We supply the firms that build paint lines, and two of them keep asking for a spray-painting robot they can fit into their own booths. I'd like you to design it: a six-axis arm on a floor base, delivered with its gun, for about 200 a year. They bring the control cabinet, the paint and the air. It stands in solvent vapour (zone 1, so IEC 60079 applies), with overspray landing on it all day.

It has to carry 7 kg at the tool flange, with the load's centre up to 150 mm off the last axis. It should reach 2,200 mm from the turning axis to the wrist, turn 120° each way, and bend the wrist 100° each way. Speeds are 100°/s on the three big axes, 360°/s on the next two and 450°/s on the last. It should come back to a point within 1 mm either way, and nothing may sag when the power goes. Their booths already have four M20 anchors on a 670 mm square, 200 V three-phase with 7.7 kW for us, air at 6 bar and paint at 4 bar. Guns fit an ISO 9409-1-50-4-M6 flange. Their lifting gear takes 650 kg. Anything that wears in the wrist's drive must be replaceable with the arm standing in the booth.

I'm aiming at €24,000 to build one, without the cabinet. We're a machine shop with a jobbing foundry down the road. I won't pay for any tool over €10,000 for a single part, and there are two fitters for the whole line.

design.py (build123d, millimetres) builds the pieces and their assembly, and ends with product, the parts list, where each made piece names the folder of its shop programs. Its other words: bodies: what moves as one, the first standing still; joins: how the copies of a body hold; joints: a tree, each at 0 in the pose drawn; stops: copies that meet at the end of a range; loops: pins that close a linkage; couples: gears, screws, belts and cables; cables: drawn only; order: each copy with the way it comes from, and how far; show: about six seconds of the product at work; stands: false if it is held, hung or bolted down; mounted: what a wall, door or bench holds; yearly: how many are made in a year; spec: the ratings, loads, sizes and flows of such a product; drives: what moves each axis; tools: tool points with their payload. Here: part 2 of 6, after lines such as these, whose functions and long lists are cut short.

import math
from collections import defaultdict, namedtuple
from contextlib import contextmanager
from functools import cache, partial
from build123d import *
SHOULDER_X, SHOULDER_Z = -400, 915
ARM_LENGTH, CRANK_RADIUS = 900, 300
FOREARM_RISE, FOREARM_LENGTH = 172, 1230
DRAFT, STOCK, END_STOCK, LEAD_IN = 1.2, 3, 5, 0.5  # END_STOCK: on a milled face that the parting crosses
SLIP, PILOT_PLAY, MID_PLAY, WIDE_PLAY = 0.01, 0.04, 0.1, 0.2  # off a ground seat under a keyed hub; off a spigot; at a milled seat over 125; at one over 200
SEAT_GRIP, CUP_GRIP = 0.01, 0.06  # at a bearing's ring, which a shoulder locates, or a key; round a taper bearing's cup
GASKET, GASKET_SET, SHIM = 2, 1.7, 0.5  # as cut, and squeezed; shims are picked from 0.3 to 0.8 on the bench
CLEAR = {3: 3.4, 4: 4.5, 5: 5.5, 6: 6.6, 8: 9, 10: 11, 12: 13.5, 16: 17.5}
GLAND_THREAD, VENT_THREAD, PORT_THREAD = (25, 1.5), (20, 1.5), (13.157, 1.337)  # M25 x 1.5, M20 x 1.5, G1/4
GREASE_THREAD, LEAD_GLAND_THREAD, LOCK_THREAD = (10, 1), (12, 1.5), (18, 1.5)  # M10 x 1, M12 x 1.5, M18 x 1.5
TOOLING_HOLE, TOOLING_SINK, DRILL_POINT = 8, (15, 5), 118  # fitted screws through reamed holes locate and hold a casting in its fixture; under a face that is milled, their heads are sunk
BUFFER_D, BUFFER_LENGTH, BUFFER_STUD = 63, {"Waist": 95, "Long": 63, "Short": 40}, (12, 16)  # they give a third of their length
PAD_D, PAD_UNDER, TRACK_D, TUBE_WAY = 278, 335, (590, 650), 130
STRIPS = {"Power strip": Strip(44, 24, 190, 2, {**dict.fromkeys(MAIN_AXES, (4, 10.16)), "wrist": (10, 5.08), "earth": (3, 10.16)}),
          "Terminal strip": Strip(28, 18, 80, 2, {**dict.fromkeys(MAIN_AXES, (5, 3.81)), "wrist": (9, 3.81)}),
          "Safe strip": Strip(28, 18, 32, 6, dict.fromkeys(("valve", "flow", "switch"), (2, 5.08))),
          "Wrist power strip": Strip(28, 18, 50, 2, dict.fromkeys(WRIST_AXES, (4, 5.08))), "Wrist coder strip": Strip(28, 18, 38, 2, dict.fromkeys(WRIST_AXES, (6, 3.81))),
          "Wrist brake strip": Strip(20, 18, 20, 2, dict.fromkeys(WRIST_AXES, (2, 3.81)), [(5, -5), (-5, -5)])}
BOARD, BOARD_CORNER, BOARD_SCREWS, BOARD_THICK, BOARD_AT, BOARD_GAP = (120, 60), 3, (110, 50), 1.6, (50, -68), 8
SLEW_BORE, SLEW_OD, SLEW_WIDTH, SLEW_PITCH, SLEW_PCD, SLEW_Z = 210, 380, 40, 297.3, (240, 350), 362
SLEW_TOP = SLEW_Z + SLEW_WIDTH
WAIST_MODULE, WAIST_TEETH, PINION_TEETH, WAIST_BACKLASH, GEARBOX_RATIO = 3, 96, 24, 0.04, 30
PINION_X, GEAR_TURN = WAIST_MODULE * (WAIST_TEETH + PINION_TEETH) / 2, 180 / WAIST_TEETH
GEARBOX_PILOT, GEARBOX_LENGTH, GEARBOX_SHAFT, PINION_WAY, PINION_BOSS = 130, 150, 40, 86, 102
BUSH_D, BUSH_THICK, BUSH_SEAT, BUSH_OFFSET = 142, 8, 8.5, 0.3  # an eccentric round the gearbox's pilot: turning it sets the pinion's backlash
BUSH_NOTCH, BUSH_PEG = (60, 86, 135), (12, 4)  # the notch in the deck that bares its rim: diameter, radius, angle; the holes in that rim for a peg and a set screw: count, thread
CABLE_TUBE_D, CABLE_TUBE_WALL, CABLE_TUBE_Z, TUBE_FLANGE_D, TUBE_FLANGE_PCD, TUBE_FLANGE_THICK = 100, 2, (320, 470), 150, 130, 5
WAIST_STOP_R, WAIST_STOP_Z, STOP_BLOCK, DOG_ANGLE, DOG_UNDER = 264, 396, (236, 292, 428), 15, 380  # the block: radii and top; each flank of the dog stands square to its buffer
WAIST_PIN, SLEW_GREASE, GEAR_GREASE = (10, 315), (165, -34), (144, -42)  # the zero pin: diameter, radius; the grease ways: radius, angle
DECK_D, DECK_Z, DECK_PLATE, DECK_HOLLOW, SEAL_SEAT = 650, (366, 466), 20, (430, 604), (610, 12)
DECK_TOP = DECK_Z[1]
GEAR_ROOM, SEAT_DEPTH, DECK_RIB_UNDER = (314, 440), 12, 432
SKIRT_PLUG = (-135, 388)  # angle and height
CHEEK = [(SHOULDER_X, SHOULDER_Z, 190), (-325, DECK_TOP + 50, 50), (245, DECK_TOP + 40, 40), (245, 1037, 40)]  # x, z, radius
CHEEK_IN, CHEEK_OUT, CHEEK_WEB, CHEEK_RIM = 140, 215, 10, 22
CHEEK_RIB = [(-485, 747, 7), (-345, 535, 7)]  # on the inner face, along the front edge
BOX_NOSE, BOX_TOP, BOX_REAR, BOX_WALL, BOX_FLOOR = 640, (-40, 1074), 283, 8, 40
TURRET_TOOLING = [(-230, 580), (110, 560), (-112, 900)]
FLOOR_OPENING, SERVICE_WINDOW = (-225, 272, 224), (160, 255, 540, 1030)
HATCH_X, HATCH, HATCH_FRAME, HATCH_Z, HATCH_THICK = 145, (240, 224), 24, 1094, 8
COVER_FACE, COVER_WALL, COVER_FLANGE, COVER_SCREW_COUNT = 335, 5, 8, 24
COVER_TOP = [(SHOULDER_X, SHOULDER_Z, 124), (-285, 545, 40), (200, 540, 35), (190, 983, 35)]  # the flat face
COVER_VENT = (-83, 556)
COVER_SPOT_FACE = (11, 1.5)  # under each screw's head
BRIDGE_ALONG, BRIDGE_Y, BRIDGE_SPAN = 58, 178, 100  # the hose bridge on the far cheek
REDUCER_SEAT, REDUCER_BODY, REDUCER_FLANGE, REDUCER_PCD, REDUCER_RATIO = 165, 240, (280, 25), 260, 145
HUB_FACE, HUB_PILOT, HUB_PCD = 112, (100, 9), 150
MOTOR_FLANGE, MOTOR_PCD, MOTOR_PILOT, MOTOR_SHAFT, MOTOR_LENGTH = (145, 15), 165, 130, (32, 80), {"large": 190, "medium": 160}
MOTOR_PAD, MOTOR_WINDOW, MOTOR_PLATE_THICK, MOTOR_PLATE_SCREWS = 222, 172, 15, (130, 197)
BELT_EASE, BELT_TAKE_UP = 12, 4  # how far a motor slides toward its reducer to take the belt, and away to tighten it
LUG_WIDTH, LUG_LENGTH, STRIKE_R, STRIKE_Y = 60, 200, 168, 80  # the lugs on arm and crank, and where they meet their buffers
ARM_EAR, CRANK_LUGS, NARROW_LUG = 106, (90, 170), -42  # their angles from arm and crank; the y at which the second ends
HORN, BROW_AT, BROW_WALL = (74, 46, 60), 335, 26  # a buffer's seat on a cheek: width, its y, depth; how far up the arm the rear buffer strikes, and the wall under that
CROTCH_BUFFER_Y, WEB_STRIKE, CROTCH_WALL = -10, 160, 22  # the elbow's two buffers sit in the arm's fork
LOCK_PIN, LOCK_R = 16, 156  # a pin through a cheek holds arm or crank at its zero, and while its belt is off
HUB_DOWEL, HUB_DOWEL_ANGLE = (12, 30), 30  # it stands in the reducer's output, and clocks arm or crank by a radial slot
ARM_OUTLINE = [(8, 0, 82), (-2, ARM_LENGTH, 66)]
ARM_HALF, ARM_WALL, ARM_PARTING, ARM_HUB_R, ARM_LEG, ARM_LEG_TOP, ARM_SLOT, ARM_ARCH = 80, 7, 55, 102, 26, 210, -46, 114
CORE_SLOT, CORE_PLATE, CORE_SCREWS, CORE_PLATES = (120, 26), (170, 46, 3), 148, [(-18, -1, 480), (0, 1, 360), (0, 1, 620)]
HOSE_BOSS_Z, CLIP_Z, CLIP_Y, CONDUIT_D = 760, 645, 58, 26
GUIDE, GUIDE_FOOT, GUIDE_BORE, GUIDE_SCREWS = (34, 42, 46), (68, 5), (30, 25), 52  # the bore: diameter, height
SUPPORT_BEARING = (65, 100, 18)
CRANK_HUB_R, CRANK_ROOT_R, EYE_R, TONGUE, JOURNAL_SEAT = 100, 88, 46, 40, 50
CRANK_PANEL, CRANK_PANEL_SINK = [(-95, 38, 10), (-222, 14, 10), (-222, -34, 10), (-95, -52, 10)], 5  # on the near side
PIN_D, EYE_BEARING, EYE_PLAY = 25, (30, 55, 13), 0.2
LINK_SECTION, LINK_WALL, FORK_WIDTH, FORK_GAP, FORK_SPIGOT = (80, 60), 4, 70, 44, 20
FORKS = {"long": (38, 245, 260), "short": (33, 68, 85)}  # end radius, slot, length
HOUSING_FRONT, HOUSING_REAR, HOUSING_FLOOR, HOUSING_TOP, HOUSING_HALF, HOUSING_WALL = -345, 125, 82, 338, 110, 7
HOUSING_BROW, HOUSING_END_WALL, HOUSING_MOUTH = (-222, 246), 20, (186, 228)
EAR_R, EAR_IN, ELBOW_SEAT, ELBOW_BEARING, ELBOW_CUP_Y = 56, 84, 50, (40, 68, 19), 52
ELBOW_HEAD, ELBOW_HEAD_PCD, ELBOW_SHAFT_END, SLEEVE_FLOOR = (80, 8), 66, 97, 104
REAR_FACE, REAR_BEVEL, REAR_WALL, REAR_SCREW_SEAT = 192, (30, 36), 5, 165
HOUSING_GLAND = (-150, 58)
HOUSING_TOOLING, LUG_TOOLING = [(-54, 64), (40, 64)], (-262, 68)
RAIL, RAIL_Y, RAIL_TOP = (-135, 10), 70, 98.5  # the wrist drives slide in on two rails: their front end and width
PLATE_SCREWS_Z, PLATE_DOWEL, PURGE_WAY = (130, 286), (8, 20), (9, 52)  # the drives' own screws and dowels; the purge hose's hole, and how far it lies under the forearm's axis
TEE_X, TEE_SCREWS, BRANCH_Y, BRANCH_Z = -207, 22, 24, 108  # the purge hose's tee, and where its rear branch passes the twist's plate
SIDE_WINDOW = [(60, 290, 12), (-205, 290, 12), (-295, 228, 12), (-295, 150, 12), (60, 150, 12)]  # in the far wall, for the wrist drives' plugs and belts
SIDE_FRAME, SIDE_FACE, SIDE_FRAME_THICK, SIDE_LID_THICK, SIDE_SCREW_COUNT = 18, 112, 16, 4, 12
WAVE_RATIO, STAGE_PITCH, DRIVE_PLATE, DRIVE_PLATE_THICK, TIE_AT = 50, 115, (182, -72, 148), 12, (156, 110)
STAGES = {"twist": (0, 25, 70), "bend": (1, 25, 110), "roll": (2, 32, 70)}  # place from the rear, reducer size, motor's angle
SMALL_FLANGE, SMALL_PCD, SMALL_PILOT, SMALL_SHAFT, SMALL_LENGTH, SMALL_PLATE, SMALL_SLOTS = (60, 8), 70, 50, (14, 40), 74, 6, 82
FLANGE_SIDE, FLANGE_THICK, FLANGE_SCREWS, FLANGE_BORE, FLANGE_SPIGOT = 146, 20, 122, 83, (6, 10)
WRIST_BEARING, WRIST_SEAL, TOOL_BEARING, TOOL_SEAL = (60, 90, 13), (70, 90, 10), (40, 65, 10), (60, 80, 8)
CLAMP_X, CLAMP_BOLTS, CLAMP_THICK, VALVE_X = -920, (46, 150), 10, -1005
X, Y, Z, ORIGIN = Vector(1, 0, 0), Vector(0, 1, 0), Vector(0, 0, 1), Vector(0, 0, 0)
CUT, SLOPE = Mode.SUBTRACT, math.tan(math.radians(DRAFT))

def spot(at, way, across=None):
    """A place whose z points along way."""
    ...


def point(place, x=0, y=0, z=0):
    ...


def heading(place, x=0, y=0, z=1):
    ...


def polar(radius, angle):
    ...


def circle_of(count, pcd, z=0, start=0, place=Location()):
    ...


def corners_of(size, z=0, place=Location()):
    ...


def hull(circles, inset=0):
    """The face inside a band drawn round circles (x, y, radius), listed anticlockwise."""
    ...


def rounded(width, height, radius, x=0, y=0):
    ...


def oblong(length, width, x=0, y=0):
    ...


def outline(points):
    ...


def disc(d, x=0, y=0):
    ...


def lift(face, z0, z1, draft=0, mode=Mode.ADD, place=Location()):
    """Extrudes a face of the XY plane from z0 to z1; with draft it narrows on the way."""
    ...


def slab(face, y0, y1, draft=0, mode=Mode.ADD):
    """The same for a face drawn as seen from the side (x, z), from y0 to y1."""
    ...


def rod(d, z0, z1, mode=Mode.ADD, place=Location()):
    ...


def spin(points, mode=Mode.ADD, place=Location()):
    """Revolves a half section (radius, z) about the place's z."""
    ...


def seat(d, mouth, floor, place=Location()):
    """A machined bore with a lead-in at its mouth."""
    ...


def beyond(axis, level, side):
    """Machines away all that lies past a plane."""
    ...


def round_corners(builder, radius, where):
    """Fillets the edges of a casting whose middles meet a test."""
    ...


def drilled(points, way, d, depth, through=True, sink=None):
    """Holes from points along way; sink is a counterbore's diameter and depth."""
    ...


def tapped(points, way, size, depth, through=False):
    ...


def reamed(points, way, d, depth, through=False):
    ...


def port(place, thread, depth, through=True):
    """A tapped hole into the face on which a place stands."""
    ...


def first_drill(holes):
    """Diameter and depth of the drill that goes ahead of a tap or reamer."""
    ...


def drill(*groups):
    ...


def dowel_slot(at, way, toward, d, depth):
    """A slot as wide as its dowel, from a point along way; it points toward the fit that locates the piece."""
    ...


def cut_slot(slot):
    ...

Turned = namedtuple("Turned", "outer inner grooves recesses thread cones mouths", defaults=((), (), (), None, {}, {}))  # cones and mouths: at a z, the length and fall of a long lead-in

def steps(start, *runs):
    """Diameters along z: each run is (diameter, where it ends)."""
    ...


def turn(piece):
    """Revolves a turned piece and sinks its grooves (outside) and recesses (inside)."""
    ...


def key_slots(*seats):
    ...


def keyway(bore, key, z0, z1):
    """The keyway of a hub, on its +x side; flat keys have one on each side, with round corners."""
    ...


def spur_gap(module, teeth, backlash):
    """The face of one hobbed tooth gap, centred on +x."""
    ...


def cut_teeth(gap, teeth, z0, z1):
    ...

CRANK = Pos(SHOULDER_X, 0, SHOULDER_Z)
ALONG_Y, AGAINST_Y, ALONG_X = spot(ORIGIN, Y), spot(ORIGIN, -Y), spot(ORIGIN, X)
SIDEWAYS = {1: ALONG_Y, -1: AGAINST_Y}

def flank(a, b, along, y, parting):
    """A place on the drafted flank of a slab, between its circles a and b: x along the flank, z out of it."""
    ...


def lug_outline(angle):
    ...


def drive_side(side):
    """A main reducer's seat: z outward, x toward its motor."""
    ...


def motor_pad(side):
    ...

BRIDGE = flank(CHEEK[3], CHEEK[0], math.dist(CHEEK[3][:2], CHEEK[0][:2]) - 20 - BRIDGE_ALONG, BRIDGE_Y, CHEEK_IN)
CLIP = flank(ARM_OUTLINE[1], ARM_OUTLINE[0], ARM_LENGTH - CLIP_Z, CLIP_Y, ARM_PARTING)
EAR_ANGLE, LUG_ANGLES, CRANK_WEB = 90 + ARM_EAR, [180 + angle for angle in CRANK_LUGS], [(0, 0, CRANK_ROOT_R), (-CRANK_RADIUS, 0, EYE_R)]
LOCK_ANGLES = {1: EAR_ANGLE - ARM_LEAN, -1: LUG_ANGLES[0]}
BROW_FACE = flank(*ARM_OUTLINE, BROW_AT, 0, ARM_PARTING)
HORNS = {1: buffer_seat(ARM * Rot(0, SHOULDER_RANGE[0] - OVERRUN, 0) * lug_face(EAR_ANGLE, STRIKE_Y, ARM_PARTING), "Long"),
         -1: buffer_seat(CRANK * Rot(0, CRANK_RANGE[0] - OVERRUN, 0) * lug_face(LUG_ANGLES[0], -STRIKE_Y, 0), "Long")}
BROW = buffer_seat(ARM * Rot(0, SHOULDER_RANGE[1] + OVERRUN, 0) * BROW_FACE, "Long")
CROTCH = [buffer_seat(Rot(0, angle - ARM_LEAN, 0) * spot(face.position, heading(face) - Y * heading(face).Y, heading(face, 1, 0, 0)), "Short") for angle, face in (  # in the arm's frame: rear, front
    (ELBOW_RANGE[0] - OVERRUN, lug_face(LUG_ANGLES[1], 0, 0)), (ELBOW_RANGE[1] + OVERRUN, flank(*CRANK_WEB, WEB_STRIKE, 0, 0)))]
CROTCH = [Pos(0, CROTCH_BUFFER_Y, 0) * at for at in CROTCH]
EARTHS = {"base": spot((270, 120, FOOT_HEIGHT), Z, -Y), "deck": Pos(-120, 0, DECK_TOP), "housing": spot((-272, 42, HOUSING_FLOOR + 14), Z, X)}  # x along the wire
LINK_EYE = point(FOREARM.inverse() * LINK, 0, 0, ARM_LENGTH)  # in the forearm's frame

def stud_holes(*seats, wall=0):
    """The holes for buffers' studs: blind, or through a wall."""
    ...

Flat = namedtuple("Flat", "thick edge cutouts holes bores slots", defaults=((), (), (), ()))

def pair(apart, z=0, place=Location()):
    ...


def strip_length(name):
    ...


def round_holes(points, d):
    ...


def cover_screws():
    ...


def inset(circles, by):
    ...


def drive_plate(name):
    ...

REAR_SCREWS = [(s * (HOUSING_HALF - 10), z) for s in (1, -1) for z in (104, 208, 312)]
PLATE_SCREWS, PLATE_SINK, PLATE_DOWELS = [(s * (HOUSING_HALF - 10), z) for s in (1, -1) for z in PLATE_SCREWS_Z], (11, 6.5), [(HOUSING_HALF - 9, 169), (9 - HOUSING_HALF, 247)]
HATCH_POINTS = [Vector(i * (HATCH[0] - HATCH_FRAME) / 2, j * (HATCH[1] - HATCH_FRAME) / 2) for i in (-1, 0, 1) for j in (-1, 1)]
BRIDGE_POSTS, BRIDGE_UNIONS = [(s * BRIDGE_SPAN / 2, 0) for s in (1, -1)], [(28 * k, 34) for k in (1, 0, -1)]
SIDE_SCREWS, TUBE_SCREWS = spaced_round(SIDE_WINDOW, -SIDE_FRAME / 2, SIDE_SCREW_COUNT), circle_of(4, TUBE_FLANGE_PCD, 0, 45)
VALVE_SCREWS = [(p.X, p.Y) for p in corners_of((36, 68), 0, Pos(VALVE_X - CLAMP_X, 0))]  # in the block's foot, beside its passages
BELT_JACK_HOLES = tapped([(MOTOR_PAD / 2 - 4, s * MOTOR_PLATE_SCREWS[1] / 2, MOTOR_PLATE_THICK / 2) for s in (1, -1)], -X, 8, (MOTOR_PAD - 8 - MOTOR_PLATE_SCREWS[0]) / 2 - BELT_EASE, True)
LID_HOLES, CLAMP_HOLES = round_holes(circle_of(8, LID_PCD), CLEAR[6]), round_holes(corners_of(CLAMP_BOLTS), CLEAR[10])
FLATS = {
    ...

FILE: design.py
    "Hatch": Flat(HATCH_THICK, rounded(*HATCH, 15), [], [drilled([p + Z * HATCH_THICK for p in HATCH_POINTS], -Z, CLEAR[6], HATCH_THICK)]),
    "Hatch gasket": Flat(GASKET, rounded(*HATCH, 15), [rounded(HATCH[0] - 2 * HATCH_FRAME, HATCH[1] - 2 * HATCH_FRAME, 12), *round_holes(HATCH_POINTS, CLEAR[6])]),
    "Cover gasket": Flat(GASKET, inset(CHEEK, 2), [inset(CHEEK, CHEEK_RIM - 2), *round_holes(cover_screws(), CLEAR[6])]),
    "Motor plate": Flat(MOTOR_PLATE_THICK, rounded(MOTOR_PAD - 8, MOTOR_PAD, 6),
                        [oblong(CLEAR[10] + BELT_EASE + BELT_TAKE_UP, CLEAR[10], p.X + (BELT_EASE - BELT_TAKE_UP) / 2, p.Y) for p in corners_of(MOTOR_PLATE_SCREWS)],
                        [tapped(circle_of(4, MOTOR_PCD, MOTOR_PLATE_THICK, 45), -Z, 10, MOTOR_PLATE_THICK, True), BELT_JACK_HOLES], [MOTOR_PILOT]),
    "Hose bridge": Flat(12, rounded(BRIDGE_SPAN + 30, 78, 10, 0, 13), [[(0, -2, CONDUIT_D / 2 + 3)]],
                        [drilled([(*p, 12) for p in BRIDGE_POSTS], -Z, CLEAR[8], 12), tapped([(*p, 12) for p in BRIDGE_UNIONS], -Z, PORT_THREAD, 12, True)]),
    "Core plate": Flat(CORE_PLATE[2], rounded(*CORE_PLATE[:2], 5), round_holes([(s * CORE_SCREWS / 2, 0) for s in (1, -1)], CLEAR[5])),
    **{f"{name.capitalize()} drive plate": drive_plate(name) for name in STAGES},
    "Wrist motor plate": Flat(SMALL_PLATE, [(22, 22, 10), (0, SMALL_SLOTS / 2, 10), (-22, 22, 10), (-22, -22, 10), (0, -SMALL_SLOTS / 2, 10), (22, -22, 10)],
                              [oblong(9.5, CLEAR[5], 0, s * SMALL_SLOTS / 2) for s in (1, -1)], [tapped(circle_of(4, SMALL_PCD, SMALL_PLATE, 45), -Z, 4, SMALL_PLATE, True)], [SMALL_PILOT]),
    "Valve plate": Flat(CLAMP_THICK, [(26, 76, 16), (-26, 76, 16), (-112, 28, 12), (-112, -28, 12), (-26, -76, 16), (26, -76, 16)], CLAMP_HOLES,
                        [tapped([(*p, CLAMP_THICK) for p in VALVE_SCREWS], -Z, 6, CLAMP_THICK, True)]),
    "Clamp plate": Flat(CLAMP_THICK, rounded(84, 184, 16), CLAMP_HOLES),
}


def shape_of(circles):
    return hull(circles) if len(circles) > 1 else disc(2 * circles[0][2], *circles[0][:2])


def make_flat(name):
    flat = FLATS[name]
    with BuildPart() as plate:
        lift(shape_of(flat.edge), 0, flat.thick)
        if flat.cutouts:
            extrude([shape_of(c) for c in flat.cutouts], flat.thick, dir=Z, mode=CUT)
        for d in flat.bores:
            seat(d, flat.thick, -1)
        for slot in flat.slots:
            cut_slot(slot)
        if flat.holes:
            drill(*flat.holes)
    return plate.part


def make_junction_board():
    with BuildPart() as board:
        lift(hull(rounded(*BOARD, BOARD_CORNER)), 0, BOARD_THICK)
        drill(drilled(corners_of(BOARD_SCREWS, BOARD_THICK), -Z, 3.2, BOARD_THICK))
    return board.part


# ======== Waist ========
GEAR_OD, PINION_OD = WAIST_MODULE * (WAIST_TEETH + 2), WAIST_MODULE * (PINION_TEETH + 2)
GEAR_HEIGHT, GEAR_SINK, PINION_FACE, PINION_LENGTH, PINION_HUB, PINION_KEY, PINION_SCREW_Z = 34, 13, 34, 52, 58, (12, 8, 45), 44
WAIST_GEAR = Turned(steps(-8, (SLEW_BORE - PILOT_PLAY, 0), (PAD_D - 2, 2), (GEAR_OD, GEAR_HEIGHT)), steps(-8, (190, GEAR_HEIGHT)))
WAIST_GEAR_HOLES = drilled(circle_of(8, SLEW_PCD[0], GEAR_HEIGHT, -GEAR_TURN), -Z, CLEAR[12], GEAR_HEIGHT, sink=(20, GEAR_SINK))
GEAR_JACK_HOLES = tapped(circle_of(4, SLEW_PCD[0], GEAR_HEIGHT, 12), -Z, 8, GEAR_HEIGHT, True)
PINION = Turned(steps(0, (PINION_OD, PINION_FACE), (PINION_HUB, PINION_LENGTH)), steps(0, (GEARBOX_SHAFT, PINION_LENGTH)))
PINION_HOLES = tapped([(0, PINION_HUB / 2, PINION_SCREW_Z)], -Y, 8, (PINION_HUB - GEARBOX_SHAFT) / 2, True)


def make_waist_gear():
    with BuildPart() as gear:
        turn(WAIST_GEAR)
        cut_teeth(spur_gap(WAIST_MODULE, WAIST_TEETH, WAIST_BACKLASH), WAIST_TEETH, 2, GEAR_HEIGHT)
        drill(WAIST_GEAR_HOLES, GEAR_JACK_HOLES)
    return gear.part


def make_waist_pinion():
    with BuildPart() as pinion:
        turn(PINION)
        cut_teeth(spur_gap(WAIST_MODULE, PINION_TEETH, WAIST_BACKLASH), PINION_TEETH, 0, PINION_FACE)
        keyway(GEARBOX_SHAFT, PINION_KEY, 0, PINION_LENGTH)
        drill(PINION_HOLES)
    return pinion.part


def make_cable_tube():
    with BuildPart() as tube:
        rod(CABLE_TUBE_D, *CABLE_TUBE_Z)
        rod(CABLE_TUBE_D - 2 * CABLE_TUBE_WALL, *CABLE_TUBE_Z, CUT)
    return tube.part


DECK_UNDER, SEAT_RIM = DECK_TOP - DECK_PLATE, SLEW_TOP - SEAT_DEPTH
TURRET_FEET = [*corners_of((480, 270)), *corners_of((300, 390))]
TURRET_DOWELS = [Vector(200, 140), Vector(-200, -140)]
DECK_SLEW_HOLES = tapped(circle_of(16, SLEW_PCD[1], SLEW_TOP)[1:], Z, 12, 27)
DECK_GEARBOX_POINTS = circle_of(4, MOTOR_PCD, DECK_TOP, 0, Pos(PINION_X, 0))
DECK_GEARBOX_HOLES = [tapped(DECK_GEARBOX_POINTS[::2], -Z, 10, DECK_TOP - GEAR_ROOM[1], True), tapped(DECK_GEARBOX_POINTS[1::2], -Z, 10, 22)]
NOTCH_AT = Pos(PINION_X, 0) * Pos(polar(*BUSH_NOTCH[1:]))
DECK_NIPPLES = [Pos(*polar(*at), DECK_TOP) for at in (GEAR_GREASE, SLEW_GREASE)]
SKIRT_PORT = Rot(0, 0, SKIRT_PLUG[0]) * Pos(DECK_D / 2 - (DECK_TOP + STOCK - SKIRT_PLUG[1]) * SLOPE, 0, SKIRT_PLUG[1]) * Rot(0, DRAFT, 0) * ALONG_X  # spent grease is drawn off here
DECK_GREASE_HOLES = [port(DECK_NIPPLES[0], GREASE_THREAD, DECK_TOP - GEAR_ROOM[1]), port(DECK_NIPPLES[1], GREASE_THREAD, 8, False),
                     drilled([DECK_NIPPLES[1].position], -Z, 6, DECK_TOP - SLEW_TOP), port(SKIRT_PORT, LEAD_GLAND_THREAD, (DECK_D - DECK_HOLLOW[1]) / 2)]
DECK_PIN_HOLE = reamed([(WAIST_PIN[1], 0, DECK_TOP)], -Z, WAIST_PIN[0], DECK_TOP - DECK_Z[0], True)
DECK_TOP_HOLES = [drilled([p + Z * DECK_TOP for p in TURRET_FEET], -Z, CLEAR[12], DECK_PLATE, sink=TOOLING_SINK)._replace(pointed=True),
                  reamed([p + Z * DECK_TOP for p in TURRET_DOWELS], -Z, 12, DECK_PLATE, True),
                  tapped([*(p + Z * DECK_TOP for p in TUBE_SCREWS), EARTHS["deck"].position], -Z, 6, DECK_TOP - GEAR_ROOM[1], True)]


@cache
def deck_casting():
    top, low, inner, outer = DECK_TOP + STOCK, DECK_Z[0] - STOCK, DECK_HOLLOW[0] / 2, DECK_HOLLOW[1] / 2
    way, room, ledge = CABLE_TUBE_D / 2 + 3, GEAR_ROOM[0] / 2, SLEW_OD / 2 - STOCK
    with BuildPart() as section:
        spin([(way, top), (DECK_D / 2, top), (DECK_D / 2 - (top - low) * SLOPE, low), (outer, low), (outer - 3, DECK_UNDER), (inner + 2, DECK_UNDER), (inner, SEAT_RIM - STOCK), (ledge, SEAT_RIM - STOCK),
              (ledge - 1, SLEW_TOP - STOCK), (room, SLEW_TOP - STOCK), (room - 2, GEAR_ROOM[1]), (way + 1, GEAR_ROOM[1])])
        fillet([e for e in section.edges().filter_by(GeomType.CIRCLE) if e.radius > 2 * way and DECK_Z[1] > e.arc_center.Z >= GEAR_ROOM[1] - 1], 4)
        lift(disc(PINION_BOSS + 2, PINION_X), DECK_UNDER + 1, SEAT_RIM - STOCK, DRAFT)
        spin([(0, low), (room, low), (room, SLEW_TOP - STOCK), (room - 2, GEAR_ROOM[1] - 4), (room - 6, GEAR_ROOM[1]), (0, GEAR_ROOM[1])], CUT)
        flank_at = [point(Rot(0, 0, 180 - DOG_ANGLE), r, BUFFER_LENGTH["Waist"] / 2 - 0.6) for r in (inner - 8, outer + 5)]
        lift(outline([*((p.X, p.Y) for p in flank_at), *((p.X, -p.Y) for p in flank_at[::-1])]), DECK_UNDER + 1, DOG_UNDER, DRAFT)  # the dog that meets the waist's buffers
        for angle in (0, 90, 270):
            lift(hull(rounded(outer - inner + 12, 24, 3, (outer + inner) / 2)), DECK_UNDER + 1, DECK_RIB_UNDER if angle else GEAR_ROOM[1], 2, place=Rot(0, 0, angle))
        for k in range(1, 14):  # pockets between the bearing's screws
            lift(hull(rounded(44, 38, 10, ledge - 24)), SLEW_TOP - STOCK, GEAR_ROOM[1], 3, CUT, Rot(0, 0, 22.5 * (k + 0.5)))
        lift(disc(PINION_WAY - 2 * STOCK, PINION_X), low, top, 1.5, CUT)
    return section.part


def make_deck():
    with BuildPart() as deck:
        add(deck_casting())
        beyond(Z, DECK_TOP, 1)
        beyond(Z, DECK_Z[0], -1)
        seat(SEAL_SEAT[0], DECK_Z[0], DECK_Z[0] + SEAL_SEAT[1])
        rod(DECK_HOLLOW[0] + 70, DECK_Z[0], SEAT_RIM, CUT, Pos(12, 0))
        seat(SLEW_OD + WIDE_PLAY, SEAT_RIM, SLEW_TOP)
        rod(PINION_WAY, DECK_Z[0], DECK_TOP, CUT, Pos(PINION_X, 0))
        seat(BUSH_D, DECK_TOP, DECK_TOP - BUSH_SEAT, Pos(PINION_X, BUSH_OFFSET))
        rod(BUSH_NOTCH[0], DECK_TOP - BUSH_SEAT, DECK_TOP, CUT, NOTCH_AT)
        drill(DECK_SLEW_HOLES, *DECK_GEARBOX_HOLES, DECK_PIN_HOLE, *DECK_TOP_HOLES, *DECK_GREASE_HOLES)
    return deck.part


# ======== Turret and its covers ========
LOCK_PORTS = {side: CRANK * spot((x, side * (REDUCER_SEAT + STOCK), z), Y * side) for side, angle in LOCK_ANGLES.items() for x, z in [polar(LOCK_R, angle)]}
TURRET_SIDE_HOLES = {side: [
    tapped([(p.X, side * CHEEK_OUT, p.Y) for p in cover_screws()], -Y * side, 6, 14),
    tapped(corners_of(MOTOR_PLATE_SCREWS, 0, motor_pad(side)), -Y * side, 10, 23),
    tapped(circle_of(12, REDUCER_PCD, 0, 15, drive_side(side)), -Y * side, 12, REDUCER_SEAT - CHEEK_IN, True),
    reamed([LOCK_PORTS[side].position], -Y * side, LOCK_PIN, REDUCER_SEAT + STOCK - CHEEK_IN, True), port(LOCK_PORTS[side], LOCK_THREAD, 11, False)] for side in (1, -1)}
TURRET_TOOLING_HOLES = [reamed([(x, side * (CHEEK_IN + CHEEK_WEB), z) for x, z in TURRET_TOOLING], -Y * side, TOOLING_HOLE, CHEEK_WEB, True) for side in (1, -1)]
TURRET_BUFFER_HOLES = [*stud_holes(*HORNS.values()), *stud_holes(BROW, wall=BROW_WALL)]
TURRET_FOOT_HOLES = [tapped([p + Z * DECK_TOP for p in TURRET_FEET], Z, 12, 28), reamed([TURRET_DOWELS[0] + Z * DECK_TOP], Z, 12, 17)]
TURRET_SLOT = dowel_slot(TURRET_DOWELS[1] + Z * DECK_TOP, Z, TURRET_DOWELS[0] + Z * DECK_TOP, 12, 17)
TURRET_HATCH_HOLES = tapped([p + Vector(HATCH_X, 0, HATCH_Z) for p in HATCH_POINTS], -Z, 6, HATCH_Z - BOX_TOP[1] + BOX_WALL + 2, True)
TURRET_HATCH_PILOTS = drilled(TURRET_HATCH_HOLES.points, -Z, first_drill(TURRET_HATCH_HOLES)[0], 46)  # right through, also where the brow's wall lies under the frame
TURRET_BRIDGE_HOLES = [tapped([point(BRIDGE, *p) for p in BRIDGE_POSTS], -heading(BRIDGE), 8, CHEEK_RIM, True), tapped([BRIDGE.position], -heading(BRIDGE), GLAND_THREAD, CHEEK_RIM, True)]
HATCH_CAST = SHOULDER_Z + CHEEK[0][2]  # the casting stands on this frame and the cheeks' noses while its foot is milled
CHEEK_CAST = [CHEEK[0], *((x, z - 4, r) for x, z, r in CHEEK[1:3]), CHEEK[3]]  # with stock under the foot


@cache
def cheek_casting(side):
    rise, floor, rim = BOX_FLOOR - CHEEK_RIM, CHEEK_IN + CHEEK_WEB, CHEEK_OUT + STOCK
    tray = inset([CHEEK[0], (CHEEK[1][0] - 10, CHEEK[1][1] + rise, CHEEK[1][2]), (CHEEK[2][0], CHEEK[2][1] + rise, CHEEK[2][2]), CHEEK[3]], CHEEK_RIM)
    with BuildPart() as cheek:
        slab(hull(CHEEK_CAST), side * CHEEK_IN, side * rim, DRAFT)
        slab(hull(tray, -2), side * rim, side * floor, 2, CUT)
        round_corners(cheek, 5, lambda p: abs(p.Y - side * floor) < 0.01)
        for d, x, z in [(REDUCER_FLANGE[0] + 6, 0, 0), (44, *polar(LOCK_R, LOCK_ANGLES[side]))]:
            slab(disc(d, SHOULDER_X + x, SHOULDER_Z + z), side * (floor - 1), side * (REDUCER_SEAT + STOCK), 5)
        lift(hull(rounded(MOTOR_PAD + 4, MOTOR_PAD + 4, 22)), floor - 1 - CHEEK_OUT, STOCK, 2, place=motor_pad(side))
        if side < 0:  # a rib that feeds this pad in the mould
            slab(hull(rounded(50, 150, 10, -45, DECK_TOP + BOX_FLOOR + 60)), side * (floor - 1), side * (CHEEK_OUT - 10), 2)
        lift(hull(rounded(MOTOR_WINDOW, MOTOR_WINDOW, 12)), CHEEK_IN - CHEEK_OUT, STOCK, -1.5, CUT, motor_pad(side))
        slab(disc(REDUCER_BODY - 2 * STOCK, SHOULDER_X, SHOULDER_Z), side * CHEEK_IN, side * rim, -1.5, CUT)
        x0, x1, z0, z1 = SERVICE_WINDOW
        slab(hull(rounded(x1 - x0, z1 - z0, 20, (x0 + x1) / 2, (z0 + z1) / 2)), side * CHEEK_IN, side * floor, -3, CUT)
    return cheek.part


@cache
def turret_box(wall):
    """The box between the cheeks, or with a wall the room inside it."""
    low, nose = DECK_TOP + (BOX_FLOOR if wall else -STOCK), DECK_D / 2 - 2 - wall
    with BuildPart() as box:
        slab(outline([(-nose - 5, low), (BOX_REAR - wall, low), (BOX_REAR - wall, BOX_TOP[1] - wall), (BOX_TOP[0] + wall * 0.6, BOX_TOP[1] - wall), (-nose - 5, BOX_NOSE - wall * 0.4)]), -CHEEK_IN, CHEEK_IN)
        split(bisect_by=Plane(BROW).offset(-BROW_WALL if wall else 0), keep=Keep.BOTTOM)  # the brow that carries the shoulder's rear buffer
        fillet([e for e in box.edges().filter_by(Axis.Y) if e.center().Z > BOX_TOP[1] - 20 and e.center().X > 0.5 * BOX_REAR], 38 - wall)
        lift(hull([(0, 0, nose), (nose, 0, nose)]), low, BOX_TOP[1], mode=Mode.INTERSECT)
        if wall:
            round_corners(box, 4, lambda p: abs(abs(p.Y) - CHEEK_IN) < 0.01 or abs(p.Z - low) < 0.01)
    return box.part

@cache
def turret_casting():
    x0, x1, across = FLOOR_OPENING
    with BuildPart() as casting:
        add(turret_box(0))
        add(turret_box(BOX_WALL), mode=CUT)
        lift(hull(rounded(*HATCH, 15, HATCH_X)), BOX_TOP[1] - BOX_WALL - 2, HATCH_CAST)
        lift(hull(rounded(HATCH[0] - 2 * HATCH_FRAME, HATCH[1] - 2 * HATCH_FRAME, 12, HATCH_X)), BOX_TOP[1] - 3 * BOX_WALL, HATCH_CAST, mode=CUT)
        lift(hull(rounded(x1 - x0, across, 20, (x0 + x1) / 2)), DECK_TOP - STOCK, DECK_TOP + BOX_FLOOR, mode=CUT)
        add([cheek_casting(1), cheek_casting(-1)])
        width, inner, depth = HORN
        for side, at in HORNS.items():
            edge = [at.inverse() * Pos(at.position.X, side * y, at.position.Z) for y in (inner, CHEEK_IN + 3)]
            lift(hull(rounded(width, abs(edge[1].position.Y - edge[0].position.Y), 6, 0, (edge[0].position.Y + edge[1].position.Y) / 2)), 0, -depth, place=at)
            slab(hull(CHEEK_RIB), side * (CHEEK_IN + 1), side * (CHEEK_IN - 6), 20)
    return casting.part


def make_turret():
    with BuildPart() as turret:
        add(turret_casting())
        beyond(Z, DECK_TOP, -1)
        lift(hull(rounded(HATCH[0] + 10, HATCH[1] + 10, 15, HATCH_X)), HATCH_Z, HATCH_CAST, mode=CUT)
        for side in (1, -1):
            beyond(Y, side * CHEEK_OUT, side)
            rod(REDUCER_FLANGE[0] + 8, 0, 10, CUT, drive_side(side))
            seat(REDUCER_BODY + WIDE_PLAY, 0, CHEEK_IN - REDUCER_SEAT - 1, drive_side(side))
        drill(*TURRET_SIDE_HOLES[1], *TURRET_SIDE_HOLES[-1], *TURRET_FOOT_HOLES, TURRET_HATCH_HOLES, TURRET_HATCH_PILOTS, *TURRET_BRIDGE_HOLES, *TURRET_TOOLING_HOLES, *TURRET_BUFFER_HOLES)
        cut_slot(TURRET_SLOT)
    return turret.part


COVER_SEAT = CHEEK_OUT + GASKET_SET
COVER_BACK = COVER_SEAT + COVER_FLANGE
COVER_HOLES = {side: [drilled([(p.X, side * COVER_SEAT, p.Y) for p in cover_screws()], Y * side, CLEAR[6], COVER_FLANGE),
                      tapped([(COVER_VENT[0], side * COVER_FACE, COVER_VENT[1])], -Y * side, VENT_THREAD, 12, True)] for side in (1, -1)}
COVER_SPOT_FACES = {side: drilled([p + Y * side * COVER_FLANGE for p in screws.points], -Y * side, *COVER_SPOT_FACE, False) for side, (screws, _) in COVER_HOLES.items()}


@cache
def cover_body(side, wall=0):
    """A side cover's outside, or with a wall the room inside it."""
    foot, face = Plane.XZ.offset(-side * COVER_BACK), Plane.XZ.offset(-side * (COVER_FACE - wall))
    with BuildPart() as body:
        loft([foot * hull(CHEEK, CHEEK_RIM - 2 + wall * 1.2), face * hull(COVER_TOP, wall * 0.6 - 4)], ruled=True)
        fillet(body.faces().sort_by(Axis.Y)[-1 if side > 0 else 0].edges(), 12 - wall)
        if wall:
            slab(hull(CHEEK, CHEEK_RIM - 2 + wall * 1.2), side * COVER_BACK, side * (COVER_SEAT - STOCK))
            slab(disc(44, *COVER_VENT), side * COVER_FACE, side * (COVER_FACE - 12), 10, CUT)
        else:
            slab(hull(CHEEK, 2), side * (COVER_SEAT - STOCK), side * COVER_BACK, 3)
            root = hull(CHEEK, CHEEK_RIM / 2)
            round_corners(body, 3, lambda p: abs(p.Y - side * COVER_BACK) < 0.01 and root.is_inside((p.X, p.Z, 0)))
    return body.part


@cache
def cover_casting(side):
    with BuildPart() as casting:
        add(cover_body(side))
        add(cover_body(side, COVER_WALL), mode=CUT)
    return casting.part


def make_near_cover():
    with BuildPart() as cover:
        add(cover_casting(-1))
        beyond(Y, -COVER_SEAT, 1)
        drill(*COVER_HOLES[-1], COVER_SPOT_FACES[-1])
    return cover.part


def make_far_cover():
    near = make_near_cover()
    with BuildPart() as cover:
        add(near)
        mirror(about=Plane.XZ, mode=Mode.REPLACE)
    return cover.part


INPUT_BEARING, INPUT_SEAL, INPUT_BEARING_Z, REDUCER_BACK, INPUT_FLANGE_TOP = (35, 72, 27), (35, 52, 7), 57, (216, 50), 40
INPUT_RING_GROOVE = (REDUCER_BACK[0] + 4.6, 30, 34)  # for a 3 mm cord, which keeps the reducer's grease off the belt
INPUT_HOUSING = Turned(steps(REDUCER_FLANGE[1], (REDUCER_PCD + 32, INPUT_FLANGE_TOP), (236, 64), (100, 93)),
                       steps(REDUCER_FLANGE[1], (REDUCER_BACK[0], REDUCER_BACK[1] + 2), (INPUT_BEARING[1] - SEAT_GRIP, INPUT_BEARING_Z + INPUT_BEARING[2]), (INPUT_SEAL[1], 93)),
                       recesses=[INPUT_RING_GROOVE, (75, INPUT_BEARING_Z - 2.65, INPUT_BEARING_Z)])
INPUT_HOUSING_HOLES = drilled(circle_of(12, REDUCER_PCD, INPUT_FLANGE_TOP, 15), -Z, CLEAR[12], INPUT_FLANGE_TOP - REDUCER_FLANGE[1])
INPUT_PORTS = [Pos(0, s * 80, INPUT_HOUSING.outer[1][2]) for s in (1, -1)]  # grease goes in at the lower one and out at the upper
INPUT_GREASE_HOLES = tapped([at.position for at in INPUT_PORTS], -Z, GREASE_THREAD, INPUT_HOUSING.outer[1][2] - INPUT_HOUSING.inner[0][2], True)


def make_turned(piece, holes=(), keys=(), spline=None):
    with BuildPart() as part:
        turn(piece)
        if spline:
            cut_spline(spline)
        key_slots(*keys)
        if holes:
            drill(*holes)
    return part.part


# ======== Lower arm, crank and link ========
ARM_HUB_HOLLOW = (ARM_HUB_R - 16, 50, ARM_HALF - ARM_WALL)  # radius, and from y to y
ARM_HUB_HOLES = tapped(circle_of(6, HUB_PCD, HUB_FACE, 0, ALONG_Y), -Y, 16, HUB_FACE - ARM_HUB_HOLLOW[2], True)
HOSE_BOSS = spot((0, HUB_FACE, HOSE_BOSS_Z), Y, Z)
GUIDE_POINTS = [(s * GUIDE_SCREWS / 2, 0) for s in (1, -1)]
ARM_BOSS_HOLES = tapped([point(HOSE_BOSS, *p) for p in GUIDE_POINTS], -Y, 6, 14)
HUB_SLOTS = {side: dowel_slot(point(at, *polar(HUB_PCD / 2, HUB_DOWEL_ANGLE), HUB_FACE), -Y * side, Y * side * HUB_FACE, HUB_DOWEL[0], HUB_DOWEL[1] / 2 + 1) for side, at in SIDEWAYS.items()}  # in the arm, and in the crank
ARM_PIN_HOLE = reamed(circle_of(1, 2 * LOCK_R, HUB_FACE, -EAR_ANGLE, ALONG_Y), -Y, LOCK_PIN, 25)
ARM_TOOLING_HOLES = [reamed([(CORE_PLATES[0][0], ARM_HALF, CORE_PLATES[0][2] + s * 25) for s in (1, -1)], -Y, TOOLING_HOLE, ARM_WALL, True),
                     reamed(circle_of(1, 250, HUB_FACE + STOCK, -EAR_ANGLE, ALONG_Y), -Y, TOOLING_HOLE, HUB_FACE + STOCK - 40, True)._replace(sink=(TOOLING_SINK[0], TOOLING_SINK[1] + STOCK), pointed=True)]
ARM_NIPPLE = flank(*ARM_OUTLINE, ARM_LENGTH - 4, 0, ARM_PARTING)  # it feeds the room between the elbow's bearings
ARM_GREASE_HOLE = port(ARM_NIPPLE, GREASE_THREAD, 40)
ARM_PLATE_HOLES = {side: tapped([(x, side * ARM_HALF, z + s * CORE_SCREWS / 2) for x, on, z in CORE_PLATES if on == side for s in (1, -1)], -Y * side, 5, ARM_WALL + 4, True) for side in (1, -1)}
ARM_CLIP_HOLES = tapped([point(CLIP, *p) for p in GUIDE_POINTS], -heading(CLIP), 6, ARM_WALL + 5, True)
ARM_HUB_WAY, ARM_TOP_WAY = 84, 56  # the cored holes behind the seats
SUPPORT_FLOAT = 1  # the two reducers locate arm and crank, so the bearing between them finds its own depth


def both_ways(face, parting, y0, y1):
    slab(face, parting, y0, DRAFT)
    slab(face, parting, y1, DRAFT)


def under_crotch(by=0):
    """The face below the seats of the elbow's two buffers, which meet in a vee; with by, below the inside of their walls."""
    (a, u), (b, v) = ((complex(p.X, p.Z), complex(-n.Z, n.X)) for at in CROTCH for p, n in [(point(at, 0, 0, -by), heading(at))])
    tip = a + u * ((b - a) / v).imag / (u / v).imag
    return outline([(p.real, p.imag) for p in (tip, tip + 250 * u, tip + 250 * u - 500j, tip - 250 * v - 500j, tip - 250 * v)])


@cache
def arm_body():
    leg, across = ARM_LEG - STOCK, spot(ORIGIN, X, Y)
    with BuildPart() as body:
        both_ways(hull(ARM_OUTLINE), ARM_PARTING, -ARM_HALF, ARM_HALF)
        fillet([e for e in body.edges() if abs(abs(e.center().Y) - ARM_HALF) < 0.01], 9)
        both_ways(hull([(0, 0, ARM_HUB_R), (7, ARM_LEG_TOP, 62)]), ARM_PARTING, leg, HUB_FACE + STOCK)
        slab(disc(2 * ARM_ARCH), leg, -ARM_HALF - 1, -DRAFT, CUT)  # round the crank's hub
        lift(outline([(HUB_FACE + STOCK + 1, 120), (ARM_HALF, 265), (ARM_HALF, 300), (HUB_FACE + STOCK + 1, 300)]), -150, 150, mode=CUT, place=across)
        both_ways(lug_outline(EAR_ANGLE), ARM_PARTING, 40, HUB_FACE + STOCK)  # the ear that meets the shoulder's front buffer
        lift(hull(rounded(GUIDE_FOOT[0] + 10, GUIDE[1] + 6, 12)), ARM_HALF - 1 - HUB_FACE, STOCK, 5, place=HOSE_BOSS)
    return body.part


@cache
def arm_casting():
    inner = ARM_HALF - ARM_WALL
    with BuildPart() as room:
        both_ways(hull(ARM_OUTLINE, ARM_WALL), ARM_PARTING, -inner, inner)
        beyond(Z, ARM_LENGTH - 55, 1)
        fillet([e for e in room.edges() if abs(abs(e.center().Y) - inner) < 0.01], 6)
        slab(under_crotch(CROTCH_WALL), -ARM_HALF, ARM_HALF, mode=CUT)
        lift(hull(rounded(GUIDE_FOOT[0] + 6, 30, 12)), -ARM_WALL - 5, 0, mode=CUT, place=CLIP)
        lift(hull(rounded(130, 2 * ARM_HALF, 10)), 0, -18, 20, CUT, BROW_FACE)  # behind the place that the rear buffer strikes
        for x, side, z in CORE_PLATES:
            upright = spot((x, 0, z), Y * side, Z)
            lift(hull(rounded(*CORE_PLATE[:2], 10)), inner - 4, inner + 1, mode=CUT, place=upright)
            lift(hull(oblong(*CORE_SLOT)), inner - 5, ARM_HALF + 1, place=upright)
    with BuildPart() as hollow:
        slab(hull([(0, 0, ARM_HUB_HOLLOW[0]), (6, ARM_LEG_TOP + 30, 60)]), *ARM_HUB_HOLLOW[1:])
        round_corners(hollow, 5, lambda p: min(abs(p.Y - y) for y in ARM_HUB_HOLLOW[1:]) < 0.01)
    with BuildPart() as fork:  # the crank swings in this slot; the near wall runs on past it
        slab(hull(ARM_OUTLINE, ARM_WALL + 3), -inner, ARM_SLOT)
        slab(hull(ARM_OUTLINE, -ARM_WALL), ARM_SLOT, ARM_LEG - STOCK)
        slab(under_crotch(), -ARM_HALF, ARM_LEG, mode=Mode.INTERSECT)
    with BuildPart() as casting:
        add(arm_body())
        add([room.part, hollow.part, fork.part], mode=CUT)
        rod(ARM_HUB_WAY, 0, HUB_FACE + STOCK, CUT, ALONG_Y)
        rod(ARM_TOP_WAY, -ARM_HALF, ARM_HALF, CUT, Pos(0, 0, ARM_LENGTH) * ALONG_Y)
    return casting.part


def make_lower_arm():
    with BuildPart() as arm:
        add(arm_casting())
        beyond(Y, HUB_FACE, 1)
        rod(2 * ARM_HUB_R + 10, 0, ARM_LEG, CUT, ALONG_Y)
        seat(HUB_PILOT[0], HUB_FACE, HUB_FACE - HUB_PILOT[1], ALONG_Y)
        seat(SUPPORT_BEARING[1] - SEAT_GRIP, ARM_LEG, ARM_LEG + SUPPORT_BEARING[2] + SUPPORT_FLOAT, ALONG_Y)
        for side in (1, -1):
            seat(ELBOW_BEARING[1] - CUP_GRIP, ARM_HALF, ELBOW_CUP_Y, Pos(0, 0, ARM_LENGTH) * SIDEWAYS[side])
        drill(ARM_HUB_HOLES, ARM_BOSS_HOLES, *ARM_PLATE_HOLES.values(), ARM_CLIP_HOLES, ARM_PIN_HOLE, *ARM_TOOLING_HOLES, ARM_GREASE_HOLE, *stud_holes(*CROTCH, wall=CROTCH_WALL))
        cut_slot(HUB_SLOTS[1])
    return arm.part


EYE_WAY, EYE_GROOVE = 49, (58, 2.15)  # behind the bearings; DIN 472 for 55
CRANK_POCKET, CRANK_WALLS = 30, (16, 36)  # the end of the journal's boss; the hub's wall and its screw ring
CRANK_HUB_HOLES = tapped(circle_of(6, HUB_PCD, HUB_FACE, 0, AGAINST_Y), Y, 16, CRANK_WALLS[1], True)
CRANK_PIN_HOLE = reamed(circle_of(1, 2 * LOCK_R, HUB_FACE, LUG_ANGLES[0], AGAINST_Y), Y, LOCK_PIN, 25)
CRANK_TOOLING_HOLES = reamed([(-125, TONGUE / 2, 0), *circle_of(1, 2 * STRIKE_R, TONGUE / 2, -LUG_ANGLES[1], ALONG_Y)], -Y, TOOLING_HOLE, TONGUE / 2 - NARROW_LUG, True)


def link_eye(place):
    """The seat of a link pin's two bearings, bored from the near side, with its circlip groove."""
    seat(EYE_BEARING[1] - SEAT_GRIP, TONGUE / 2, -EYE_BEARING[2], place)
    rod(EYE_WAY, -TONGUE, 0, CUT, place)
    rod(EYE_GROOVE[0], EYE_BEARING[2], EYE_BEARING[2] + EYE_GROOVE[1], CUT, place)


@cache
def crank_body():
    with BuildPart() as body:
        both_ways(hull(CRANK_WEB), 0, -TONGUE / 2, TONGUE / 2)
        fillet([e for e in body.edges() if abs(e.center().Y) > 1], 4)
        slab(hull(CRANK_PANEL), -TONGUE / 2, CRANK_PANEL_SINK - TONGUE / 2, 20, CUT)
        both_ways(disc(2 * CRANK_HUB_R), 0, -HUB_FACE - STOCK, TONGUE / 2)
        for angle, near in zip(LUG_ANGLES, (-HUB_FACE - STOCK, NARROW_LUG)):  # one meets the buffer on the cheek, the other the rear one in the arm's fork
            both_ways(lug_outline(angle), 0, near, TONGUE / 2)
    return body.part


@cache
def crank_casting():
    wall, ring = CRANK_WALLS
    near, far = ring - HUB_FACE, TONGUE / 2 - wall
    with BuildPart() as room:
        slab(disc(2 * (CRANK_HUB_R - wall)), near, far)
        slab(hull(rounded(LUG_LENGTH - wall - 40, LUG_WIDTH - 2 * wall, 8, (LUG_LENGTH - wall + 40) / 2)).moved(Rot(0, 0, LUG_ANGLES[0])), near, far)
        slab(disc(JOURNAL_SEAT + 2 * wall + 4), far, -CRANK_POCKET, 3, CUT)
        round_corners(room, 4, lambda p: min(abs(p.Y - near), abs(p.Y - far)) < 0.01)
        slab(disc(HUB_PILOT[0] - 2 * STOCK), near, -HUB_FACE - STOCK)
        slab(disc(JOURNAL_SEAT - 2 * STOCK), -CRANK_POCKET, TONGUE / 2)
    with BuildPart() as casting:
        add(crank_body())
        add(room.part, mode=CUT)
    return casting.part


def make_crank():
    with BuildPart() as crank:
        add(crank_casting())
        beyond(Y, -HUB_FACE, -1)
        seat(HUB_PILOT[0], HUB_FACE, HUB_FACE - HUB_PILOT[1], AGAINST_Y)
        seat(JOURNAL_SEAT, TONGUE / 2, -CRANK_POCKET - 1, ALONG_Y)
        link_eye(Pos(-CRANK_RADIUS, 0, 0) * AGAINST_Y)
        drill(CRANK_HUB_HOLES, CRANK_PIN_HOLE, CRANK_TOOLING_HOLES)
        cut_slot(HUB_SLOTS[-1])
    return crank.part


JOURNAL = Turned(steps(-20, (JOURNAL_SEAT + 0.07, TONGUE / 2), (74, ARM_LEG), (SUPPORT_BEARING[0] + SEAT_GRIP, ARM_LEG + SUPPORT_BEARING[2])), steps(-20, (25, ARM_LEG + SUPPORT_BEARING[2])))
PIN_END = 0.5 - FORK_WIDTH / 2
LINK_PIN = Turned(steps(PIN_END, (PIN_D - 0.02, FORK_WIDTH / 2), (36, FORK_WIDTH / 2 + 4)), cones={PIN_END: (1.5, 1.5)})
LINK_PIN_HOLES = [tapped([(0, 0, PIN_END)], Z, 8, 18), tapped([(0, 0, FORK_WIDTH / 2 + 4)], -Z, 8, 12)]  # draw screw, puller
SPACER_FACE = (FORK_GAP - EYE_PLAY) / 2
PIN_SPACER = Turned(steps(0.5, (EYE_BEARING[0] + SEAT_GRIP, EYE_BEARING[2]), (37, SPACER_FACE)), steps(0.5, (PIN_D + 0.02, SPACER_FACE)), cones={SPACER_FACE: (2, 2)}, mouths={SPACER_FACE: (1, 1)})  # pressed into its bearing; the cone leads the fork on
FORK_HOLES = reamed([(0, FORK_WIDTH / 2, 0)], -Y, PIN_D, FORK_WIDTH, True)
FORK_PLUG = (LINK_SECTION[0] - 2 * LINK_WALL - 0.3, LINK_SECTION[1] - 2 * LINK_WALL - 0.3)


def fork_outline(kind):
    radius, _, length = FORKS[kind]
    return [(0, 0, radius), *((s * (LINK_SECTION[0] / 2 - 2), length + FORK_SPIGOT - 2, 2) for s in (1, -1))]


def make_fork(kind):
    radius, slot, length = FORKS[kind]
    with BuildPart() as fork:
        slab(hull(fork_outline(kind)), -FORK_WIDTH / 2, FORK_WIDTH / 2)
        beyond(Z, length, 1)
        lift(outline(corners_of(FORK_PLUG)), length, length + FORK_SPIGOT)
        lift(hull(rounded(FORK_GAP, 2 * slot, 10)), -LINK_SECTION[0], LINK_SECTION[0], mode=CUT, place=ALONG_X)
        for side in (1, -1):
            seat(PIN_D, FORK_WIDTH / 2, 0, SIDEWAYS[side])
    return fork.part


LINK_TUBE_Z = (FORKS["long"][2], ARM_LENGTH - FORKS["short"][2])


def make_link_tube():
    with BuildPart() as tube:
        lift(outline(corners_of(LINK_SECTION)), *LINK_TUBE_Z)
        lift(outline(corners_of([size - 2 * LINK_WALL for size in LINK_SECTION])), *LINK_TUBE_Z, mode=CUT)
    return tube.part


# ======== Elbow ========
CONE_Y, HEAD_Y = ELBOW_CUP_Y + ELBOW_BEARING[2], HOUSING_HALF + ELBOW_HEAD[1]
ELBOW_SHAFT = Turned(steps(-ELBOW_SHAFT_END, (ELBOW_BEARING[0] - 0.01, CONE_Y), (ELBOW_SEAT - 0.03, HOUSING_HALF), (ELBOW_HEAD[0], HEAD_Y)))
ELBOW_SHAFT_HOLES = [tapped([(0, 0, -ELBOW_SHAFT_END)], Z, 16, 28), tapped([(0, 0, HEAD_Y)], -Z, 12, 18)]  # draw screw, puller
ELBOW_HEAD_HOLES = drilled(circle_of(4, ELBOW_HEAD_PCD, HEAD_Y, 45), -Z, CLEAR[6], ELBOW_HEAD[1])
ELBOW_SLEEVE = Turned(steps(CONE_Y, (ELBOW_SEAT - 0.03, HOUSING_HALF + 0.5), (ELBOW_HEAD[0], HEAD_Y)), steps(CONE_Y, (ELBOW_BEARING[0] + 0.03, SLEEVE_FLOOR), (CLEAR[16], HEAD_Y)))
SETTING_RING = Turned(steps(ELBOW_SHAFT_END, (ELBOW_BEARING[0] - 1, SLEEVE_FLOOR)), steps(ELBOW_SHAFT_END, (CLEAR[16], SLEEVE_FLOOR)))  # faced to give the taper bearings 0.03 of preload when the screw is tight
FRONT_FACE = spot((HOUSING_FRONT, 0, FOREARM_RISE), -X, Y)
HOUSING_EAR_HOLES = tapped(circle_of(4, ELBOW_HEAD_PCD, HOUSING_HALF, 45, AGAINST_Y), Y, 6, 15)
HOUSING_FRONT_HOLES = tapped(corners_of((FLANGE_SCREWS, FLANGE_SCREWS), 0, FRONT_FACE), X, 10, HOUSING_END_WALL, True)
HOUSING_PURGE_HOLE = drilled([point(FRONT_FACE, 0, PURGE_WAY[1])], X, PURGE_WAY[0], HOUSING_END_WALL)
HOUSING_REAR_HOLES = [tapped([(HOUSING_REAR, y, z) for y, z in REAR_SCREWS + PLATE_SCREWS], -X, 6, HOUSING_END_WALL, True),
                      reamed([(HOUSING_REAR, y, z) for y, z in PLATE_DOWELS], -X, PLATE_DOWEL[0], PLATE_DOWEL[1] / 2)]
HOUSING_GLAND_HOLES = tapped([(*HOUSING_GLAND, HOUSING_FLOOR)], Z, GLAND_THREAD, 14, True)
HOUSING_SIDE_HOLES = tapped([(p.X, SIDE_FACE, p.Y) for p in SIDE_SCREWS], -Y, 5, 10)
HOUSING_EARTH_HOLES = tapped([point(EARTHS["housing"], 0, 0, -14)], Z, 6, 14, True)
HOUSING_STRIPS = {"Wrist coder strip": spot((-307, 53, HOUSING_FLOOR + 14), Z, -Y), "Wrist power strip": spot((-208, 78, HOUSING_FLOOR + 14), Z, -X)}  # under the side window's sill, 50 apart
HOUSING_STRIP_HOLES = drilled([p for name, at in HOUSING_STRIPS.items() for p in pair(STRIPS[name].screws, -14, at)], Z, CLEAR[3], 14)
HOUSING_TEE = Pos(TEE_X, BRANCH_Y, HOUSING_FLOOR + HOUSING_WALL)
HOUSING_TEE_HOLES = drilled(pair(TEE_SCREWS, -HOUSING_WALL, HOUSING_TEE * Rot(0, 0, 90)), Z, CLEAR[3], HOUSING_WALL)
HOUSING_TOOLING_HOLES = [*(reamed([(x, side * HOUSING_HALF, z) for x, z in HOUSING_TOOLING], -Y * side, TOOLING_HOLE, HOUSING_HALF - EAR_IN, True) for side in (1, -1)),
                         reamed([(LUG_TOOLING[0], TONGUE / 2, LUG_TOOLING[1])], -Y, TOOLING_HOLE, TONGUE, True),
                         reamed([point(FRONT_FACE, s * FLANGE_SCREWS / 2) for s in (1, -1)], X, TOOLING_HOLE, HOUSING_END_WALL, True)._replace(sink=TOOLING_SINK, pointed=True)]  # the forearm's flange closes these two


def housing_outline():
    x, z = HOUSING_BROW
    front = HOUSING_FRONT - 20
    return outline([(front, HOUSING_FLOOR - 20), (HOUSING_REAR + 20, HOUSING_FLOOR - 20), (HOUSING_REAR + 20, HOUSING_TOP), (x, HOUSING_TOP), (front, z - 10)])


@cache
def housing_body():
    with BuildPart() as body:
        both_ways(housing_outline(), 0, -HOUSING_HALF, HOUSING_HALF)
        fillet([e for e in body.edges() if abs(e.center().Y) > HOUSING_HALF - 1 and e.center().Z > HOUSING_BROW[1]], 6)
        beyond(Z, HOUSING_FLOOR, -1)
        beyond(X, HOUSING_FRONT - STOCK, -1)
        beyond(X, HOUSING_REAR + STOCK, 1)
        slab(hull(SIDE_WINDOW, -SIDE_FRAME - 2), HOUSING_HALF - 1, SIDE_FACE + STOCK, 10)
    return body.part


@cache
def housing_casting():
    inner, floor, top = HOUSING_HALF - HOUSING_WALL, HOUSING_FLOOR + HOUSING_WALL, HOUSING_TOP - HOUSING_WALL - 2
    front, rear = HOUSING_FRONT + HOUSING_END_WALL, HOUSING_REAR - HOUSING_END_WALL
    with BuildPart() as room:
        slab(outline([(front, floor), (rear, floor), (rear, top), (HOUSING_BROW[0] + 3, top), (front, HOUSING_BROW[1] + 7)]), -inner, inner)
        fillet(room.edges(), 5)
        lift(disc(46, *HOUSING_GLAND), floor - 1, HOUSING_FLOOR + 14, 10, CUT)
        for name, at in HOUSING_STRIPS.items():
            lift(hull(rounded(strip_length(name) + 4, STRIPS[name].width + 4, 4)), -8, 0, 10, CUT, at)
        lift(disc(24), -8, 0, 10, CUT, EARTHS["housing"])
        slab(hull(SIDE_WINDOW, -SIDE_FRAME - 3), inner + 1, SIDE_FACE - SIDE_FRAME_THICK, 5, CUT)
        slab(hull(SIDE_WINDOW), SIDE_FACE - SIDE_FRAME_THICK - 1, SIDE_FACE + STOCK + 1)
        lift(hull(rounded(*HOUSING_MOUTH, 10, 0, (HOUSING_FLOOR + HOUSING_TOP) / 2)), rear - 1, HOUSING_REAR + STOCK + 1, place=ALONG_X)
        rod(WRIST_BEARING[1] - 2 * STOCK, -HOUSING_END_WALL - 1, STOCK + 1, place=FRONT_FACE)
        for y in (RAIL_Y, -RAIL_Y):
            lift(hull(oblong(HOUSING_REAR + 20 - RAIL[0], RAIL[1], (HOUSING_REAR + 20 + RAIL[0]) / 2, y)), floor - 1, RAIL_TOP, 0, CUT)
    with BuildPart() as casting:
        add(housing_body())
        for side in (1, -1):
            slab(hull([(0, 0, EAR_R), (66, HOUSING_FLOOR + 22, 20), (-88, HOUSING_FLOOR + 22, 20)]), side * EAR_IN, side * HOUSING_HALF)
        slab(hull([(LINK_EYE.X, LINK_EYE.Z, EYE_R - 4), (-250, HOUSING_FLOOR + 14, 14), (HOUSING_FRONT + 18, HOUSING_FLOOR + 14, 14)]), -TONGUE / 2, TONGUE / 2)
        add(room.part, mode=CUT)
    return casting.part


def make_elbow_housing():
    with BuildPart() as housing:
        add(housing_casting())
        beyond(X, HOUSING_FRONT, -1)
        beyond(X, HOUSING_REAR, 1)
        beyond(Y, SIDE_FACE, 1)
        seat(WRIST_BEARING[1], 0, -HOUSING_END_WALL - 1, FRONT_FACE)
        for side in (1, -1):
            seat(ELBOW_SEAT, HOUSING_HALF, EAR_IN - 1, SIDEWAYS[side])
        link_eye(Pos(LINK_EYE) * AGAINST_Y)
        drill(HOUSING_EAR_HOLES, HOUSING_FRONT_HOLES, HOUSING_PURGE_HOLE, *HOUSING_REAR_HOLES, HOUSING_SIDE_HOLES, HOUSING_GLAND_HOLES, HOUSING_EARTH_HOLES, HOUSING_STRIP_HOLES, HOUSING_TEE_HOLES, *HOUSING_TOOLING_HOLES)
    return housing.part


REAR_SEAT = HOUSING_REAR + DRIVE_PLATE_THICK + GASKET_SET
REAR_COVER_HOLES = [drilled([(REAR_FACE, y, z) for y, z in REAR_SCREWS], -X, CLEAR[6], REAR_FACE - REAR_SEAT, sink=(11, REAR_FACE - REAR_SCREW_SEAT)),
                    tapped([(REAR_FACE, -55, 250)], -X, VENT_THREAD, REAR_WALL + 5, True)]
